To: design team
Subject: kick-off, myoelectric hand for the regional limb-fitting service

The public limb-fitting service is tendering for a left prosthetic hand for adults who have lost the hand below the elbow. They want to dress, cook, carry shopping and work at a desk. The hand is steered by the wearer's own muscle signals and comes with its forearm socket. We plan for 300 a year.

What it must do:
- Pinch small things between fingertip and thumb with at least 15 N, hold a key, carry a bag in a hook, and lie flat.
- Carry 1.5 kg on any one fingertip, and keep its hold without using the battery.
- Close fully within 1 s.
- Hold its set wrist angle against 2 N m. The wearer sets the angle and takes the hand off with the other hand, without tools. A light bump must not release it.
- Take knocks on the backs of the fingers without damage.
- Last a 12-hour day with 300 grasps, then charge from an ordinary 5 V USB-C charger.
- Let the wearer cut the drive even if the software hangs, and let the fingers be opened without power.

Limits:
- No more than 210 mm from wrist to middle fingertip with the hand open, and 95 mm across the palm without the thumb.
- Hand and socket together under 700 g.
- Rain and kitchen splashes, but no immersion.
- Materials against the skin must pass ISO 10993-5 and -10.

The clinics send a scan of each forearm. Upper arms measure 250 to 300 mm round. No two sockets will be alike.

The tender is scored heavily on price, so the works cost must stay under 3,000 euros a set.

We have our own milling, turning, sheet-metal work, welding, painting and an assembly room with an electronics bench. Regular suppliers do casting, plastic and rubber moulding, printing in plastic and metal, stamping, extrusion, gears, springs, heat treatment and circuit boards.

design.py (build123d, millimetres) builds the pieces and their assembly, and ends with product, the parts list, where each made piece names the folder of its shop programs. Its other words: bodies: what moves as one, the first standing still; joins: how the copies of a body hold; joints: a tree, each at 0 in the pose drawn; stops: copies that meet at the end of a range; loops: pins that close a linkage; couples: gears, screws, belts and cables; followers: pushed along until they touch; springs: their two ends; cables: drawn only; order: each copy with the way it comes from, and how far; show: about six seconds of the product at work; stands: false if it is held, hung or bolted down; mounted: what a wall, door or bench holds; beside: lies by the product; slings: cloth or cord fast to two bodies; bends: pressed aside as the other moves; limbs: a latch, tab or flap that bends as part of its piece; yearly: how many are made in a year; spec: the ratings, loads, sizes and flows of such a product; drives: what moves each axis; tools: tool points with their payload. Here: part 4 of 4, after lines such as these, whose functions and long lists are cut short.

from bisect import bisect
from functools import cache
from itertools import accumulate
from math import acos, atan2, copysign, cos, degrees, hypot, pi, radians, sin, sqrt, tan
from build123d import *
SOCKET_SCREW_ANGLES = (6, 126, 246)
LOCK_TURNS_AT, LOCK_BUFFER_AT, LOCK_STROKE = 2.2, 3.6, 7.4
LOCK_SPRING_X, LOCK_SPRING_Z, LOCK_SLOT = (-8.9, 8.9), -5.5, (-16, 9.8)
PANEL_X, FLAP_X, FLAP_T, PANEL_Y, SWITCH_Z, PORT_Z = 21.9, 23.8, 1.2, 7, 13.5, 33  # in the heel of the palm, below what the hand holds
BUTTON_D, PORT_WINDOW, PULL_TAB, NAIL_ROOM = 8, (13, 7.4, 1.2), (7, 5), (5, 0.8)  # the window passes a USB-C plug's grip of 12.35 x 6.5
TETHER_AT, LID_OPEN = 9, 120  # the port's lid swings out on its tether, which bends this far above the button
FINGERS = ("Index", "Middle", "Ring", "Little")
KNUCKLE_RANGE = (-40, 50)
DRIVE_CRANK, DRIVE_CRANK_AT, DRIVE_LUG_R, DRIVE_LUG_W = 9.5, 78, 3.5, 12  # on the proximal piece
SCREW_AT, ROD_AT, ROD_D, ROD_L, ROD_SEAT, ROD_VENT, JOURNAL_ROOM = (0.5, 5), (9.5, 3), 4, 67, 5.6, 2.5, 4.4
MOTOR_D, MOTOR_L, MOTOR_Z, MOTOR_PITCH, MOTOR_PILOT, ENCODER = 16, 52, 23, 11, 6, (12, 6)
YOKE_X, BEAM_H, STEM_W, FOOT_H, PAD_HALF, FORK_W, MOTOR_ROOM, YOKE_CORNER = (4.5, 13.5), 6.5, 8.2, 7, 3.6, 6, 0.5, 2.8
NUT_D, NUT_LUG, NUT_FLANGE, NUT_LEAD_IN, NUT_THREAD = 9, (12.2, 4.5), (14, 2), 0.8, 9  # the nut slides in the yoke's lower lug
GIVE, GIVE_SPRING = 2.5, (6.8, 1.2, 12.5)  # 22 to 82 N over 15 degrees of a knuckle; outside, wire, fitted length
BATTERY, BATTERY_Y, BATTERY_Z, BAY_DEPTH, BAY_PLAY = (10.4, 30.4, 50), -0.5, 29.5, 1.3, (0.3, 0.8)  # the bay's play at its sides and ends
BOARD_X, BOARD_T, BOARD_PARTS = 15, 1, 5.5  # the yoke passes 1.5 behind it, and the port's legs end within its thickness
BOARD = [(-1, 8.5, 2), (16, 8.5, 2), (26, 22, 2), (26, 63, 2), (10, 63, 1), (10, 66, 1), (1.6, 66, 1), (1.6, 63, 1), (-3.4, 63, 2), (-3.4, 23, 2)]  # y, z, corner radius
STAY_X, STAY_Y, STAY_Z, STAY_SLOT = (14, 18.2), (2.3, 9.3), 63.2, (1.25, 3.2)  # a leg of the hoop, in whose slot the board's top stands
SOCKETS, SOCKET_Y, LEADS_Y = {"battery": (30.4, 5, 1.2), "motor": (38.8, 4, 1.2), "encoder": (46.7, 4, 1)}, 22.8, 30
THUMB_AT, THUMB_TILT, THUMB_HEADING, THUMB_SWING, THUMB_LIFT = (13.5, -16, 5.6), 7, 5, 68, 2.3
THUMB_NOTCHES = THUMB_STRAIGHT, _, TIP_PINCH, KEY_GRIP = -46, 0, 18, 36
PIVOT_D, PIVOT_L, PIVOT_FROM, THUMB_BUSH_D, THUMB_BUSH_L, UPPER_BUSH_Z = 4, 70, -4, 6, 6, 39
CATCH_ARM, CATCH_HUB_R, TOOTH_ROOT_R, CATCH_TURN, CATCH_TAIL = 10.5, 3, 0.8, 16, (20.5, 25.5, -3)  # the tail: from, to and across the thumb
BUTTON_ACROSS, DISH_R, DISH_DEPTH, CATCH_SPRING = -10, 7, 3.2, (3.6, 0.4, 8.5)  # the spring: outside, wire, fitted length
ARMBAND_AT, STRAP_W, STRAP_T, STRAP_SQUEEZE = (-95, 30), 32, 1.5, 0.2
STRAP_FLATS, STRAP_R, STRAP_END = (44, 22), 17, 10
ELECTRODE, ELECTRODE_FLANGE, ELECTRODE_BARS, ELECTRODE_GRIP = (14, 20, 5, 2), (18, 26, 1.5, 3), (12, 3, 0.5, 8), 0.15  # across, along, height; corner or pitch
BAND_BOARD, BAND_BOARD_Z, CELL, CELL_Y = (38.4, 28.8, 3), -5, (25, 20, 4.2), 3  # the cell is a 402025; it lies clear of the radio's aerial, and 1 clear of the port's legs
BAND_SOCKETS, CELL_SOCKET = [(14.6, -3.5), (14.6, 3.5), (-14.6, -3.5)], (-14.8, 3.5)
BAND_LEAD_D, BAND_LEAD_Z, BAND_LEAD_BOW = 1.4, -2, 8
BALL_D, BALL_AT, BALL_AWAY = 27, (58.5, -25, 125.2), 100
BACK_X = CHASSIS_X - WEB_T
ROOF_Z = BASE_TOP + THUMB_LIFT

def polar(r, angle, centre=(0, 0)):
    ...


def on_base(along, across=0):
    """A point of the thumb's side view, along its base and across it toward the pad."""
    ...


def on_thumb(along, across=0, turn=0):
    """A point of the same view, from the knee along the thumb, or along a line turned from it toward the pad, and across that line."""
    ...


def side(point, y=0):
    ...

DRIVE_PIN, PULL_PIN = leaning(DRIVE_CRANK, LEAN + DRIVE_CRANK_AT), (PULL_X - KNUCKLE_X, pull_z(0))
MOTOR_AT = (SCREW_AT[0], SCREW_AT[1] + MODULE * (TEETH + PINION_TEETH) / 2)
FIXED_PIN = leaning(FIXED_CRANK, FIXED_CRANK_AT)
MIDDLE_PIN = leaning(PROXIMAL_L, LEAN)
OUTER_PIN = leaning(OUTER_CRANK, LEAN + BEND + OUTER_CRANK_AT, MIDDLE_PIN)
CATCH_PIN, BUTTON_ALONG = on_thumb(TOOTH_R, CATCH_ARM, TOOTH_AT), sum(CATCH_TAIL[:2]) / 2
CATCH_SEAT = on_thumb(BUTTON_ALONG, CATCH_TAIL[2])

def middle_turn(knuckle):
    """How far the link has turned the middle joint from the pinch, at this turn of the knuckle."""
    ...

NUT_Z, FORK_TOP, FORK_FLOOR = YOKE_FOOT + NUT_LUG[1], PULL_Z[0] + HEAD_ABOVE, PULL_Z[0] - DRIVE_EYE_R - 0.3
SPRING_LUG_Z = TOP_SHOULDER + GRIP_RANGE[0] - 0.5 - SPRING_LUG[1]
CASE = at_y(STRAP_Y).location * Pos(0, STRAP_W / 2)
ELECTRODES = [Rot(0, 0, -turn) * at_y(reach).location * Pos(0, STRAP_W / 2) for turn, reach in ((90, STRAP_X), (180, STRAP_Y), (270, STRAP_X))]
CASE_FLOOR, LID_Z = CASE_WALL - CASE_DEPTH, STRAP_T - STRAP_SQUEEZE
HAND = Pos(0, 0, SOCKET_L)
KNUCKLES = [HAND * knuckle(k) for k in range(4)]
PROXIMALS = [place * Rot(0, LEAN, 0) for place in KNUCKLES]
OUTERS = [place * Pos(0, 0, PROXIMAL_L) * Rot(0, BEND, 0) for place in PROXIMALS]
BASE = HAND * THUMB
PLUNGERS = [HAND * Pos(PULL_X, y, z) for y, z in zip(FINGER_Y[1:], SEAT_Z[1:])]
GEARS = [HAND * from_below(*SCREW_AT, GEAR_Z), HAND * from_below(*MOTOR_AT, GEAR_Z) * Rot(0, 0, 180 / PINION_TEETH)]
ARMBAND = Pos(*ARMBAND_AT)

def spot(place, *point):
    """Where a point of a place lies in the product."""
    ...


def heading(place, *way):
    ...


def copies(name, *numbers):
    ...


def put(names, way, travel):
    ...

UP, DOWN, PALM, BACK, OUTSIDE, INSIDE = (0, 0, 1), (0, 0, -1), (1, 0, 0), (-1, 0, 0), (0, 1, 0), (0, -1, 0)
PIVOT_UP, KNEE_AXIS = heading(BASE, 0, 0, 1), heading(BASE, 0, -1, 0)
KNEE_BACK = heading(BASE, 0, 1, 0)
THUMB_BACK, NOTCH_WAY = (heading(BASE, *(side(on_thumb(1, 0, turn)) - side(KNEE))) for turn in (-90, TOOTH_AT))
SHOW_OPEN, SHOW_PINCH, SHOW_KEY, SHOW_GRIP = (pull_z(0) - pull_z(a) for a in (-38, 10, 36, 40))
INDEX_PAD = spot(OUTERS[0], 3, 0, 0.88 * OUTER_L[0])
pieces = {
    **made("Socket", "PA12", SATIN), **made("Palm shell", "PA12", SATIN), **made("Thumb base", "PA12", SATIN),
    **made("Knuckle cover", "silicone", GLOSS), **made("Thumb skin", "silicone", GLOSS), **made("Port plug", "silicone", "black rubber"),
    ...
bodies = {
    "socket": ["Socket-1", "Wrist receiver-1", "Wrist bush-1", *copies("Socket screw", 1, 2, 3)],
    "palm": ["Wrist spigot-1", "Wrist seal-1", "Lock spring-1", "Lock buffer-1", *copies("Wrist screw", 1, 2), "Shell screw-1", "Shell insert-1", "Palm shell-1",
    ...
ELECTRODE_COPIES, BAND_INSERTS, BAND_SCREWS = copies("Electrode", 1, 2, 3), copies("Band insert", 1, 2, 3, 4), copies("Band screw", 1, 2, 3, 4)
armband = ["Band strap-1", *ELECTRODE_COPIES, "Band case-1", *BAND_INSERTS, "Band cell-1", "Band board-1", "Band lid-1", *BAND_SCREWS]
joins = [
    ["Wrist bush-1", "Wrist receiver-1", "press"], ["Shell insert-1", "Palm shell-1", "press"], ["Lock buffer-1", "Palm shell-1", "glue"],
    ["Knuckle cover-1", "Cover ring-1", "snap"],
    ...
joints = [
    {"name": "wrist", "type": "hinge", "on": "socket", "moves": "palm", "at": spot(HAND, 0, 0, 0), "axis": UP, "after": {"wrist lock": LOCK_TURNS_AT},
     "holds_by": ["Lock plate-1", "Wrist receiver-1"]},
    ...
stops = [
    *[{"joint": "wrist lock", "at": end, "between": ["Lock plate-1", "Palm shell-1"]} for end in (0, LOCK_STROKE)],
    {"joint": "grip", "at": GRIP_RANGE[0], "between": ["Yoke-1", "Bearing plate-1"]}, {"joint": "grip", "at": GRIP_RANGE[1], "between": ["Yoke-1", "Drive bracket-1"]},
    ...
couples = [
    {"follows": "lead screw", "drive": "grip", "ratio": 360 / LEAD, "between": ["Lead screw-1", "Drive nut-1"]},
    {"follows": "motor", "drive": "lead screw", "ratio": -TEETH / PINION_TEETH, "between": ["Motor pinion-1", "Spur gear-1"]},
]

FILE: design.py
springs = [
    {"copy": "Lock spring-1", "from": ["lock", spot(HAND, LOCK_SPRING_X[0], 0, LOCK_SPRING_Z)], "to": ["palm", spot(HAND, LOCK_SPRING_X[1], 0, LOCK_SPRING_Z)]},
    {"copy": "Fold spring-1", "from": ["nut", spot(HAND, *SCREW_AT, NUT_Z + NUT_FLANGE[1])], "to": ["yoke", spot(HAND, *SCREW_AT, SPRING_LUG_Z)]},
    {"copy": "Catch spring-1", "from": ["catch", spot(BASE, *side(CATCH_SEAT))], "to": ["thumb", spot(BASE, *side(on_thumb(BUTTON_ALONG, CATCH_TAIL[2] + CATCH_SPRING[2])))]},
    {"copy": "Thumb spring-1", "from": ["thumb base", spot(BASE, 0, 0, UPPER_BUSH_Z + THUMB_BUSH_L)], "to": ["palm", spot(BASE, 0, 0, ROOF_Z)]},
]
bends = [["Lock buffer-1", "Tab-1"]]
limbs = [{"name": "port lid", "of": "Port plug-1", "box": [[-PORT_WINDOW[0], TETHER_AT, PANEL_X - FLAP_X - 1], [PORT_WINDOW[0], PORT_Z, FLAP_T + 1]],
          "at": spot(HAND, FLAP_X + FLAP_T / 2, PANEL_Y, SWITCH_Z + TETHER_AT), "axis": OUTSIDE, "range": [0, LID_OPEN]}]
# The cover and the skins are sleeves of 10 Shore A silicone that fold over their joints. The cover's cuff only lies round the four
# skins, so each finger slides in it and each skin comes off by itself; here the cuff follows the middle finger
slings = [["Knuckle cover-1", "palm", "middle proximal"], ["Thumb skin-1", "thumb base", "thumb"]]
followers = [{"joint": "fold", "between": ["Yoke-1", "Drive nut-1"], "toward": -1}]
loops, finger_steps = [], []

for n, (finger, place, leant) in enumerate(zip(FINGERS, KNUCKLES, PROXIMALS), 1):
    name, skin, outer = finger.lower(), f"{finger} skin-1", f"{finger} piece-1"
    mount, proximal, puller = f"Knuckle mount-{n}", f"Proximal piece-{n}", f"{finger.lower()} plunger" if n > 1 else "yoke"
    bodies |= {f"{name} proximal": [proximal, f"Middle pin-{n}", f"Drive pin-{n}"], f"{name} outer": [outer, f"Crank pin-{n}", skin],
               f"{name} link": [f"Finger link-{n}"], f"{name} drive link": [f"Drive link-{n}"]}
    joins += [[f"{pin}-{n}", mount, "press"] for pin in ("Knuckle pin", "Link pin")] + [[f"{pin}-{n}", proximal, "press"] for pin in ("Middle pin", "Drive pin")]
    joins += [[f"Crank pin-{n}", outer, "press"], [skin, outer, "press"], [f"Pull pin-{n}", f"Plunger-{n - 1}" if n > 1 else "Yoke-1", "press"]]
    if n > 1:
        plunger, spring_seat, foot = f"Plunger-{n - 1}", f"Spring seat-{n - 1}", PLUNGERS[n - 2]
        bodies[puller] = [plunger, spring_seat, f"Pull pin-{n}"]
        joints.append({"name": f"{name} give", "type": "slide", "on": "yoke", "moves": puller, "at": spot(foot, 0, 0, 0), "axis": UP, "range": [0, GIVE]})
        followers.append({"joint": f"{name} give", "between": [plunger, "Yoke-1"], "toward": -1})
        stops += [{"joint": f"{name} give", "at": end, "between": [part, "Yoke-1"]} for end, part in ((0, plunger), (GIVE, spring_seat))]
        springs.append({"copy": f"Finger spring-{n - 1}", "from": [puller, spot(foot, 0, 0, -BEAM_H - GIVE_SPRING[2])], "to": ["yoke", spot(foot, 0, 0, -BEAM_H)]})
    joints += [
        {"name": f"{name} knuckle", "type": "hinge", "on": "palm", "moves": f"{name} proximal", "at": spot(place, 0, 0, 0), "axis": OUTSIDE, "range": KNUCKLE_RANGE},
        {"name": f"{name} middle joint", "type": "hinge", "on": f"{name} proximal", "moves": f"{name} outer", "at": spot(place, *side(MIDDLE_PIN)), "axis": OUTSIDE,
         "range": [middle_turn(a) for a in KNUCKLE_RANGE]},
        {"name": f"{name} link", "type": "hinge", "on": "palm", "moves": f"{name} link", "at": spot(place, *side(FIXED_PIN)), "axis": OUTSIDE},
        {"name": f"{name} drive link", "type": "hinge", "on": puller, "moves": f"{name} drive link", "at": spot(place, *side(PULL_PIN)), "axis": OUTSIDE},
    ]
    loops += [{"between": [f"{name} link", f"{name} outer"], "at": spot(place, *side(OUTER_PIN)), "axis": OUTSIDE},
              {"between": [f"{name} drive link", f"{name} proximal"], "at": spot(place, *side(DRIVE_PIN)), "axis": OUTSIDE}]
    stops.append({"joint": f"{name} knuckle", "at": KNUCKLE_RANGE[0], "between": [proximal, mount]})
    stops.append({"joint": f"{name} middle joint", "at": middle_turn(KNUCKLE_RANGE[0]), "between": [outer, proximal]})
    slings.append([skin, f"{name} proximal", f"{name} outer"])
    finger_steps.append({"group": name, "steps": [
        {"put": [outer]}, put(f"Finger link-{n}", heading(leant, *DOWN), 15), put(f"Crank pin-{n}", OUTSIDE, 14), put(proximal, heading(leant, *BACK), 30),
        put(f"Middle pin-{n}", OUTSIDE, 16), put(mount, heading(leant, *DOWN), 15), put(f"Link pin-{n}", OUTSIDE, 12), put(f"Knuckle pin-{n}", OUTSIDE, 18)]})


def lead(socket, way, d, colour, *route):
    """A wire from one way of a socket, or a cord from all of them (None): round the board's edge, then through (point, heading) in the hand."""
    z, ways, pitch = SOCKETS[socket]
    x, z = BOARD_X + BOARD_T + 1, z + (0 if way is None else (way - (ways + 1) / 2) * pitch)
    start = [((x, SOCKET_Y, z), OUTSIDE), ((x, BOARD[2][0] - 0.3, z), OUTSIDE), ((x - 4.3, LEADS_Y, z), BACK)]
    return {"d": d, "finish": f"{colour} plastic", "through": [["palm", spot(HAND, *point), list(run)] for point, run in (*start, *route)]}


def leads():
    """All of them are plugged in on the bench, and taped to the motor as they pass it."""
    (mx, my), top, r = MOTOR_AT, MOTOR_Z + MOTOR_L, MOTOR_D / 2
    wires = [lead("encoder", None, 1.4, "grey", ((7, LEADS_Y, SOCKETS["encoder"][0] - 1.6), BACK), ((2.6, LEADS_Y, SOCKETS["encoder"][0] + 2.8), UP),
                  ((2.6, LEADS_Y, top - 0.5), UP), ((2, my + ENCODER[0] / 2 - 0.3, top + 3.8), (-0.2, -1, 0)))]
    for way, colour in enumerate(("red", "red", "yellow", "black", "black"), 1):
        z = SOCKETS["battery"][0] + (way - 3) * SOCKETS["battery"][2]
        wires.append(lead("battery", way, 0.9, colour, ((mx, LEADS_Y, z), BACK), ((BACK_X, 23.5, z + 0.5), (-1, -0.9, 0)), ((BACK_X - 5.6, BATTERY_Y + BATTERY[1] / 2, z + 1.5), INSIDE)))
    for way, colour in enumerate(("red", "red", "black", "black"), 1):
        z, x = SOCKETS["motor"][0] + (way - 2.5) * SOCKETS["motor"][2], mx + way - 4
        y = my + sqrt((r + 0.8) ** 2 - (x - mx) ** 2)
        wires.append(lead("motor", way, 0.9, colour, ((x + 4, LEADS_Y, z), BACK), ((x, y, z + 4), UP), ((x, y, top - 8), UP), ((x, y - 0.9, top - 4), (0, -0.5, 1))))
    return wires


def band_leads():
    """The cell's three wires go round the board's end. Each electrode's lead bows out from the strap, which leaves it slack to stretch."""
    def cable(d, colour, *route):
        return {"d": d, "finish": f"{colour} plastic", "through": [["socket", spot(ARMBAND * place, *point), heading(place, *way)] for place, point, way in route]}

    edge, front, height, wires = BAND_BOARD[0] / 2, BAND_BOARD_Z + BOARD_T, STRAP_T - ELECTRODE[2] / 2 - 1, []
    for way, colour in enumerate(("yellow", "red", "black")):
        x, y = CELL_SOCKET[0], CELL_SOCKET[1] + 1.2 * (1 - way)
        wires.append(cable(0.6, colour, (CASE, (x - 2, y, front + 1), BACK), (CASE, (-edge - 0.8, y, front - 1.5), DOWN),
                           (CASE, (x - 1.5, y, CASE_FLOOR + CELL[2] / 2), PALM), (CASE, (-CELL[0] / 2, y, CASE_FLOOR + CELL[2] / 2), PALM)))
    for (x, y), stations in zip(BAND_SOCKETS, (ELECTRODES[:1], ELECTRODES[:2], ELECTRODES[2:])):
        way, r = copysign(1, x), STRAP_R + STRAP_T
        along, out = polar(r + BAND_LEAD_BOW, 45)
        route = [(CASE, (reach * way, y, BAND_LEAD_Z), (way, 0, 0)) for reach in (abs(x) + 2.6, STRAP_FLATS[0] / 2 + 1)]
        for before, flat, place in zip((CASE, *stations), STRAP_FLATS, stations):
            point = (-way * ELECTRODE[0] / 2, y, height) if place is stations[-1] else (0, y, -ELECTRODE[2] - 1)
            route += [(before, (way * (flat / 2 + along), y, r - out), (way, 0, 1)), (place, point, (way, 0, 0))]
        wires.append(cable(BAND_LEAD_D, "black", *route))
    return wires


INTO_ARMBAND = heading(CASE, *UP)
order = [
    {"group": "strap", "steps": [{"put": ["Band strap-1"]}, *[put(part, heading(place, *UP), 10) for part, place in zip(ELECTRODE_COPIES, ELECTRODES)]]},
    {"group": "armband", "steps": [
        {"put": ["Band case-1"]}, put(BAND_INSERTS, INTO_ARMBAND, 12), put("Band cell-1", INTO_ARMBAND, 12), put("Band board-1", INTO_ARMBAND, 12),
        put("@strap", INTO_ARMBAND, 12), {"put": ["Band lid-1"], "path": [heading(CASE, 0, 0, 18), [0, 0, 36]]}, put(BAND_SCREWS, INTO_ARMBAND, 14)]},
    *finger_steps,
    {"group": "nut", "steps": [{"put": ["Drive nut-1"]}, put("Fold spring-1", UP, 16)]},
    {"group": "yoke", "steps": [
        {"put": ["Yoke-1"]}, put("Drive bush-3", DOWN, 8), put("Drive bush-4", UP, 20), put("Home magnet-1", PALM, 6),
        {"put": ["@nut"], "path": [[0, 0, NUT_LUG[1] + 0.3], [-16, 0, 0]]},
        put(copies("Plunger", 1, 2, 3), UP, 25), *[{"put": copies(part, 1, 2, 3), "path": [[0, 0, -11], [12, 0, 0]]} for part in ("Finger spring", "Spring seat")],
        put(copies("Drive link", 2, 3), UP, 10), *[put(f"Pull pin-{n}", OUTSIDE, 7) for n in (2, 3)], put("Lead screw-1", UP, 70)]},
    {"group": "plate", "steps": [{"put": ["Bearing plate-1"]}, put("Drive bush-2", DOWN, 8)]},
    {"group": "drive", "steps": [
        {"put": ["Drive bracket-1"]}, put("Drive bush-1", DOWN, 8), put("Guide rod-1", UP, 10), put(["Gearmotor-1", "Gearmotor shaft-1"], UP, 20),
        put(copies("Motor screw", 1, 2), DOWN, 12), put(["Thrust bearing race-1", "Thrust bearing runner-1"], UP, 10), put("@yoke", UP, 82),
        put(["Thrust bearing race-2", "Thrust bearing runner-2"], UP, 25), put("@plate", UP, 25), put("Spur gear-1", DOWN, 12), put("Motor pinion-1", DOWN, 12),
        *[put(f"Gear screw-{n}", heading(place, 1, 0, 0), 8) for n, place in enumerate(GEARS, 1)]]},
    {"group": "board", "steps": [{"put": ["Board-1"]}, put(["Power switch-1", "Charging port-1"], PALM, 8)]},
    {"group": "mechanism", "steps": [
        {"put": ["Chassis-1"]}, put("@drive", PALM, 40), put(copies("Chassis screw", 1, 2), BACK, 12), put(copies("Plate screw", 1, 2, 3, 4), BACK, 12),
        # the inner fingers come first: the drive links of the outer ones would stand in the way of their pins
        *[step for k, way in ((1, INSIDE), (2, OUTSIDE), (0, INSIDE), (3, OUTSIDE)) for step in (
            *([put(f"Drive link-{k + 1}", UP, 10), put(f"Pull pin-{k + 1}", way, 8)] if k in (0, 3) else []),
            {"put": [f"@{FINGERS[k].lower()}"], "path": [[0.5, 0, 0], [0, 0, 70]]}, put(copies("Chassis screw", 2 * k + 3, 2 * k + 4), BACK, 12),
            put(f"Drive pin-{k + 1}", way, DRIVE_LUG_W + 0.5))],
        put("Cover ring-1", DOWN, 85), put(copies("Hoop screw", 1, 2), BACK, 10), put("Battery pad-1", BACK, 10), put("Battery-1", BACK, 15),
        {"put": ["@board"], "path": [[0, 0, -STAY_SLOT[1]], [15, 0, 0]]}, put(copies("Board screw", 1, 2), PALM, 8),
        # the leads are plugged in and the hand is tried; then skins and cover are drawn on, and the lip is rolled into the hoop's groove in plain view
        *[{"put": [f"{finger} skin-1"], "along": f"{finger} piece-1"} for finger in FINGERS], {"put": ["Knuckle cover-1"], "along": "Middle skin-1"}]},
    {"group": "thumb", "steps": [
        {"put": ["Thumb base-1"]}, put("Thumb bush-1", heading(BASE, *DOWN), 10), put("Thumb bush-2", PIVOT_UP, 22), put("Thumb spur-1", heading(BASE, *DOWN), 12),
        put("Thumb sector-1", heading(BASE, *side(on_base(1))), 25), put(copies("Sector pin", 1, 2), KNEE_BACK, 22),
        put("Thumb core-1", heading(BASE, *side(on_base(1))), 25), put("Thumb pin-1", KNEE_BACK, 20), put("Catch spring-1", THUMB_BACK, 18),
        {"put": ["Thumb catch-1"], "path": [[3 * v for v in NOTCH_WAY], [20 * v for v in THUMB_BACK]]}, put("Catch pin-1", KNEE_BACK, 20),
        {"put": ["Thumb skin-1"], "along": "Thumb core-1"}, put("Thumb spring-1", PIVOT_UP, 16)]},
    {"group": "spigot", "steps": [{"put": ["Wrist spigot-1"]}, put("Wrist seal-1", DOWN, 8), {"put": ["Lock plate-1"], "path": [[LOCK_STROKE, 0, 0], [0, 0, 15]]},
                                  {"put": ["Lock spring-1"], "path": [[0, 0, 12]]}]},
    {"group": "receiver", "steps": [{"put": ["Wrist receiver-1"]}, put("Wrist bush-1", DOWN, 14)]},
    {"group": "socket", "steps": [{"put": ["Socket-1"]}, put("@receiver", UP, 26),
                                  *[put(f"Socket screw-{n}", (*polar(1, a), 0), 10) for n, a in enumerate(SOCKET_SCREW_ANGLES, 1)]]},
    {"put": ["Palm shell-1"]}, put("Shell insert-1", DOWN, 8),
    {"put": ["Index plate-1"], "path": [heading(BASE, 0, 0, 4), heading(BASE, 25, -15, 0)]},
    {"put": ["@thumb"], "path": [heading(BASE, 0, 0, 2), heading(BASE, 35, -20, 0)]}, put("Thumb pivot-1", PIVOT_UP, 95),
    put("Lock buffer-1", UP, 85), put("Tab-1", BACK, 16),
    # the mechanism is held 1 toward the back until the port has passed the rim; the hoop drives the cover's lip into the rim, and the wrist screws draw it home
    {"put": ["@mechanism"], "path": [[0, 0, 14], [-1, 0, 0], [0, 0, 76]]},
    put("@spigot", DOWN, 16), put([*copies("Wrist screw", 1, 2), "Shell screw-1"], DOWN, 22), put("Port plug-1", PALM, 8),
    {**put("@socket", DOWN, 25), "aside": {name: [LOCK_STROKE, 0, 0] for name in bodies["lock"]}},
    put("Ball-1", INSIDE, 40), put("@armband", UP, 40),
]


def set_thumb(swing, bend):
    """The other hand frees the thumb, sets it, and lets it drop into its notches."""
    return [{"move": {"thumb.slide": THUMB_LIFT, "thumb catch": CATCH_TURN}, "seconds": 0.1}, {"move": {"thumb.turn": swing, "thumb bend": bend}, "seconds": 0.3},
            {"move": {"thumb.slide": 0, "thumb catch": 0}, "seconds": 0.1}]


def grasp(grip):
    return [{"move": {"grip": end}, "seconds": 0.5} for end in (grip, SHOW_OPEN)]


product = {
    "name": "Myoelectric prosthetic hand",
    "yearly": 300,
    "pieces": pieces,
    "bodies": bodies,
    "joins": joins,
    "joints": joints,
    "stops": stops,
    "loops": loops,
    "couples": couples,
    "followers": followers,
    "springs": springs,
    "bends": bends,
    "limbs": limbs,
    "slings": slings,
    # 11 mN m rated and 18.5 mN m at the driver's limit of 3.5 A; 6.6:1 at 90 %, 46:18 at 95 %, 1.27 mm lead at 29 %, the guide at 81 %.
    # The index pad gives 19 N rated and 32 N peak in the pinch, and 14.5 N rated when fully open; the screw holds the grip without current
    "drives": [{"joint": "grip", "by": ["Gearmotor-1", "Gearmotor shaft-1"], "rated": 185, "peak": 310, "speed": 16}],
    "tools": [{"on": "Index piece-1", "at": INDEX_PAD, "payload_kg": 1.5}],
    # VBAT: the two-cell pack, 6.6 to 8.4 V, through its five-way lead (two wires a pole, one for the thermistor) and a 4 A fuse
    # VM: VBAT behind a transistor that a latch holds on; each press of the power switch sets or clears the latch, so the switch is the stop and cuts the drive without the controller.
    #     It feeds a bridge of four transistors, whose gate driver makes the dead time and limits the current to 3.5 A, and through a resetting fuse the motor (two wires a pole)
    # +3V3: the regulator on VM, 30 mA, for the radio controller, the encoder (four cores) and the Hall switch on the board
    # VBUS: 5 V, 0.7 A from the USB-C port to the two-cell charger, which gives the pack 0.3 A, ends at 8.4 V and stops when the thermistor is hot or cold
    # The armband: its cell, 3.5 to 4.2 V, through a three-way lead, and a 3.3 V regulator, 10 mA, for its radio controller, its motion sensor and the three
    #     electrodes (three cores each, to three analogue inputs); 15 hours on a charge. Its own USB-C port and charger give the cell 75 mA
    # The screw holds the grip, so there is no brake.
    "cables": leads() + band_leads(),
    "order": order,
    "show": [
        {"move": {"wrist lock": LOCK_TURNS_AT}, "seconds": 0.1}, {"move": {"wrist": -60}, "seconds": 0.5}, {"move": {"wrist": 0}, "seconds": 0.4}, {"move": {"wrist lock": 0}, "seconds": 0.1},
        {"move": {"grip": SHOW_OPEN}, "seconds": 0.4}, {"move": {"ball": BALL_AWAY}, "seconds": 0.3},
        *set_thumb(0, TIP_PINCH), *grasp(SHOW_PINCH),
        *set_thumb(-THUMB_SWING / 2, KEY_GRIP), *grasp(SHOW_KEY),
        *set_thumb(-THUMB_SWING, THUMB_STRAIGHT), *grasp(SHOW_GRIP),
        *set_thumb(0, 0), {"move": {"ball": 0}, "seconds": 0.3}, {"move": {"grip": 0}, "seconds": 0.4},
    ],
    "stands": False,
    "beside": armband,
    "mounted": ["Socket-1"],  # it is worn on the forearm
    "spec": {
        "grams": 570,
        "volts": 7.4,
        "loads": [{"joint": "wrist", "newton_metres": 2}, {"on": "Thumb core-1", "newtons": 32, "way": THUMB_BACK, "at": spot(BASE, *side(on_thumb(66, 3)))},
                  {"on": "Thumb core-1", "newtons": 30, "way": KNEE_BACK, "at": spot(BASE, 57, 0, 55)},
                  *[{"on": "Middle piece-1", "newtons": 15, "way": heading(OUTERS[1], *way), "at": spot(OUTERS[1], -2, 0, 45)} for way in (BACK, OUTSIDE)],
                  {"on": "Index piece-1", "newtons": 32, "way": heading(OUTERS[0], *BACK), "at": INDEX_PAD},
                  {"on": "Yoke-1", "newtons": 310, "way": UP, "at": spot(KNUCKLES[0], *side(PULL_PIN))}],
    },
}
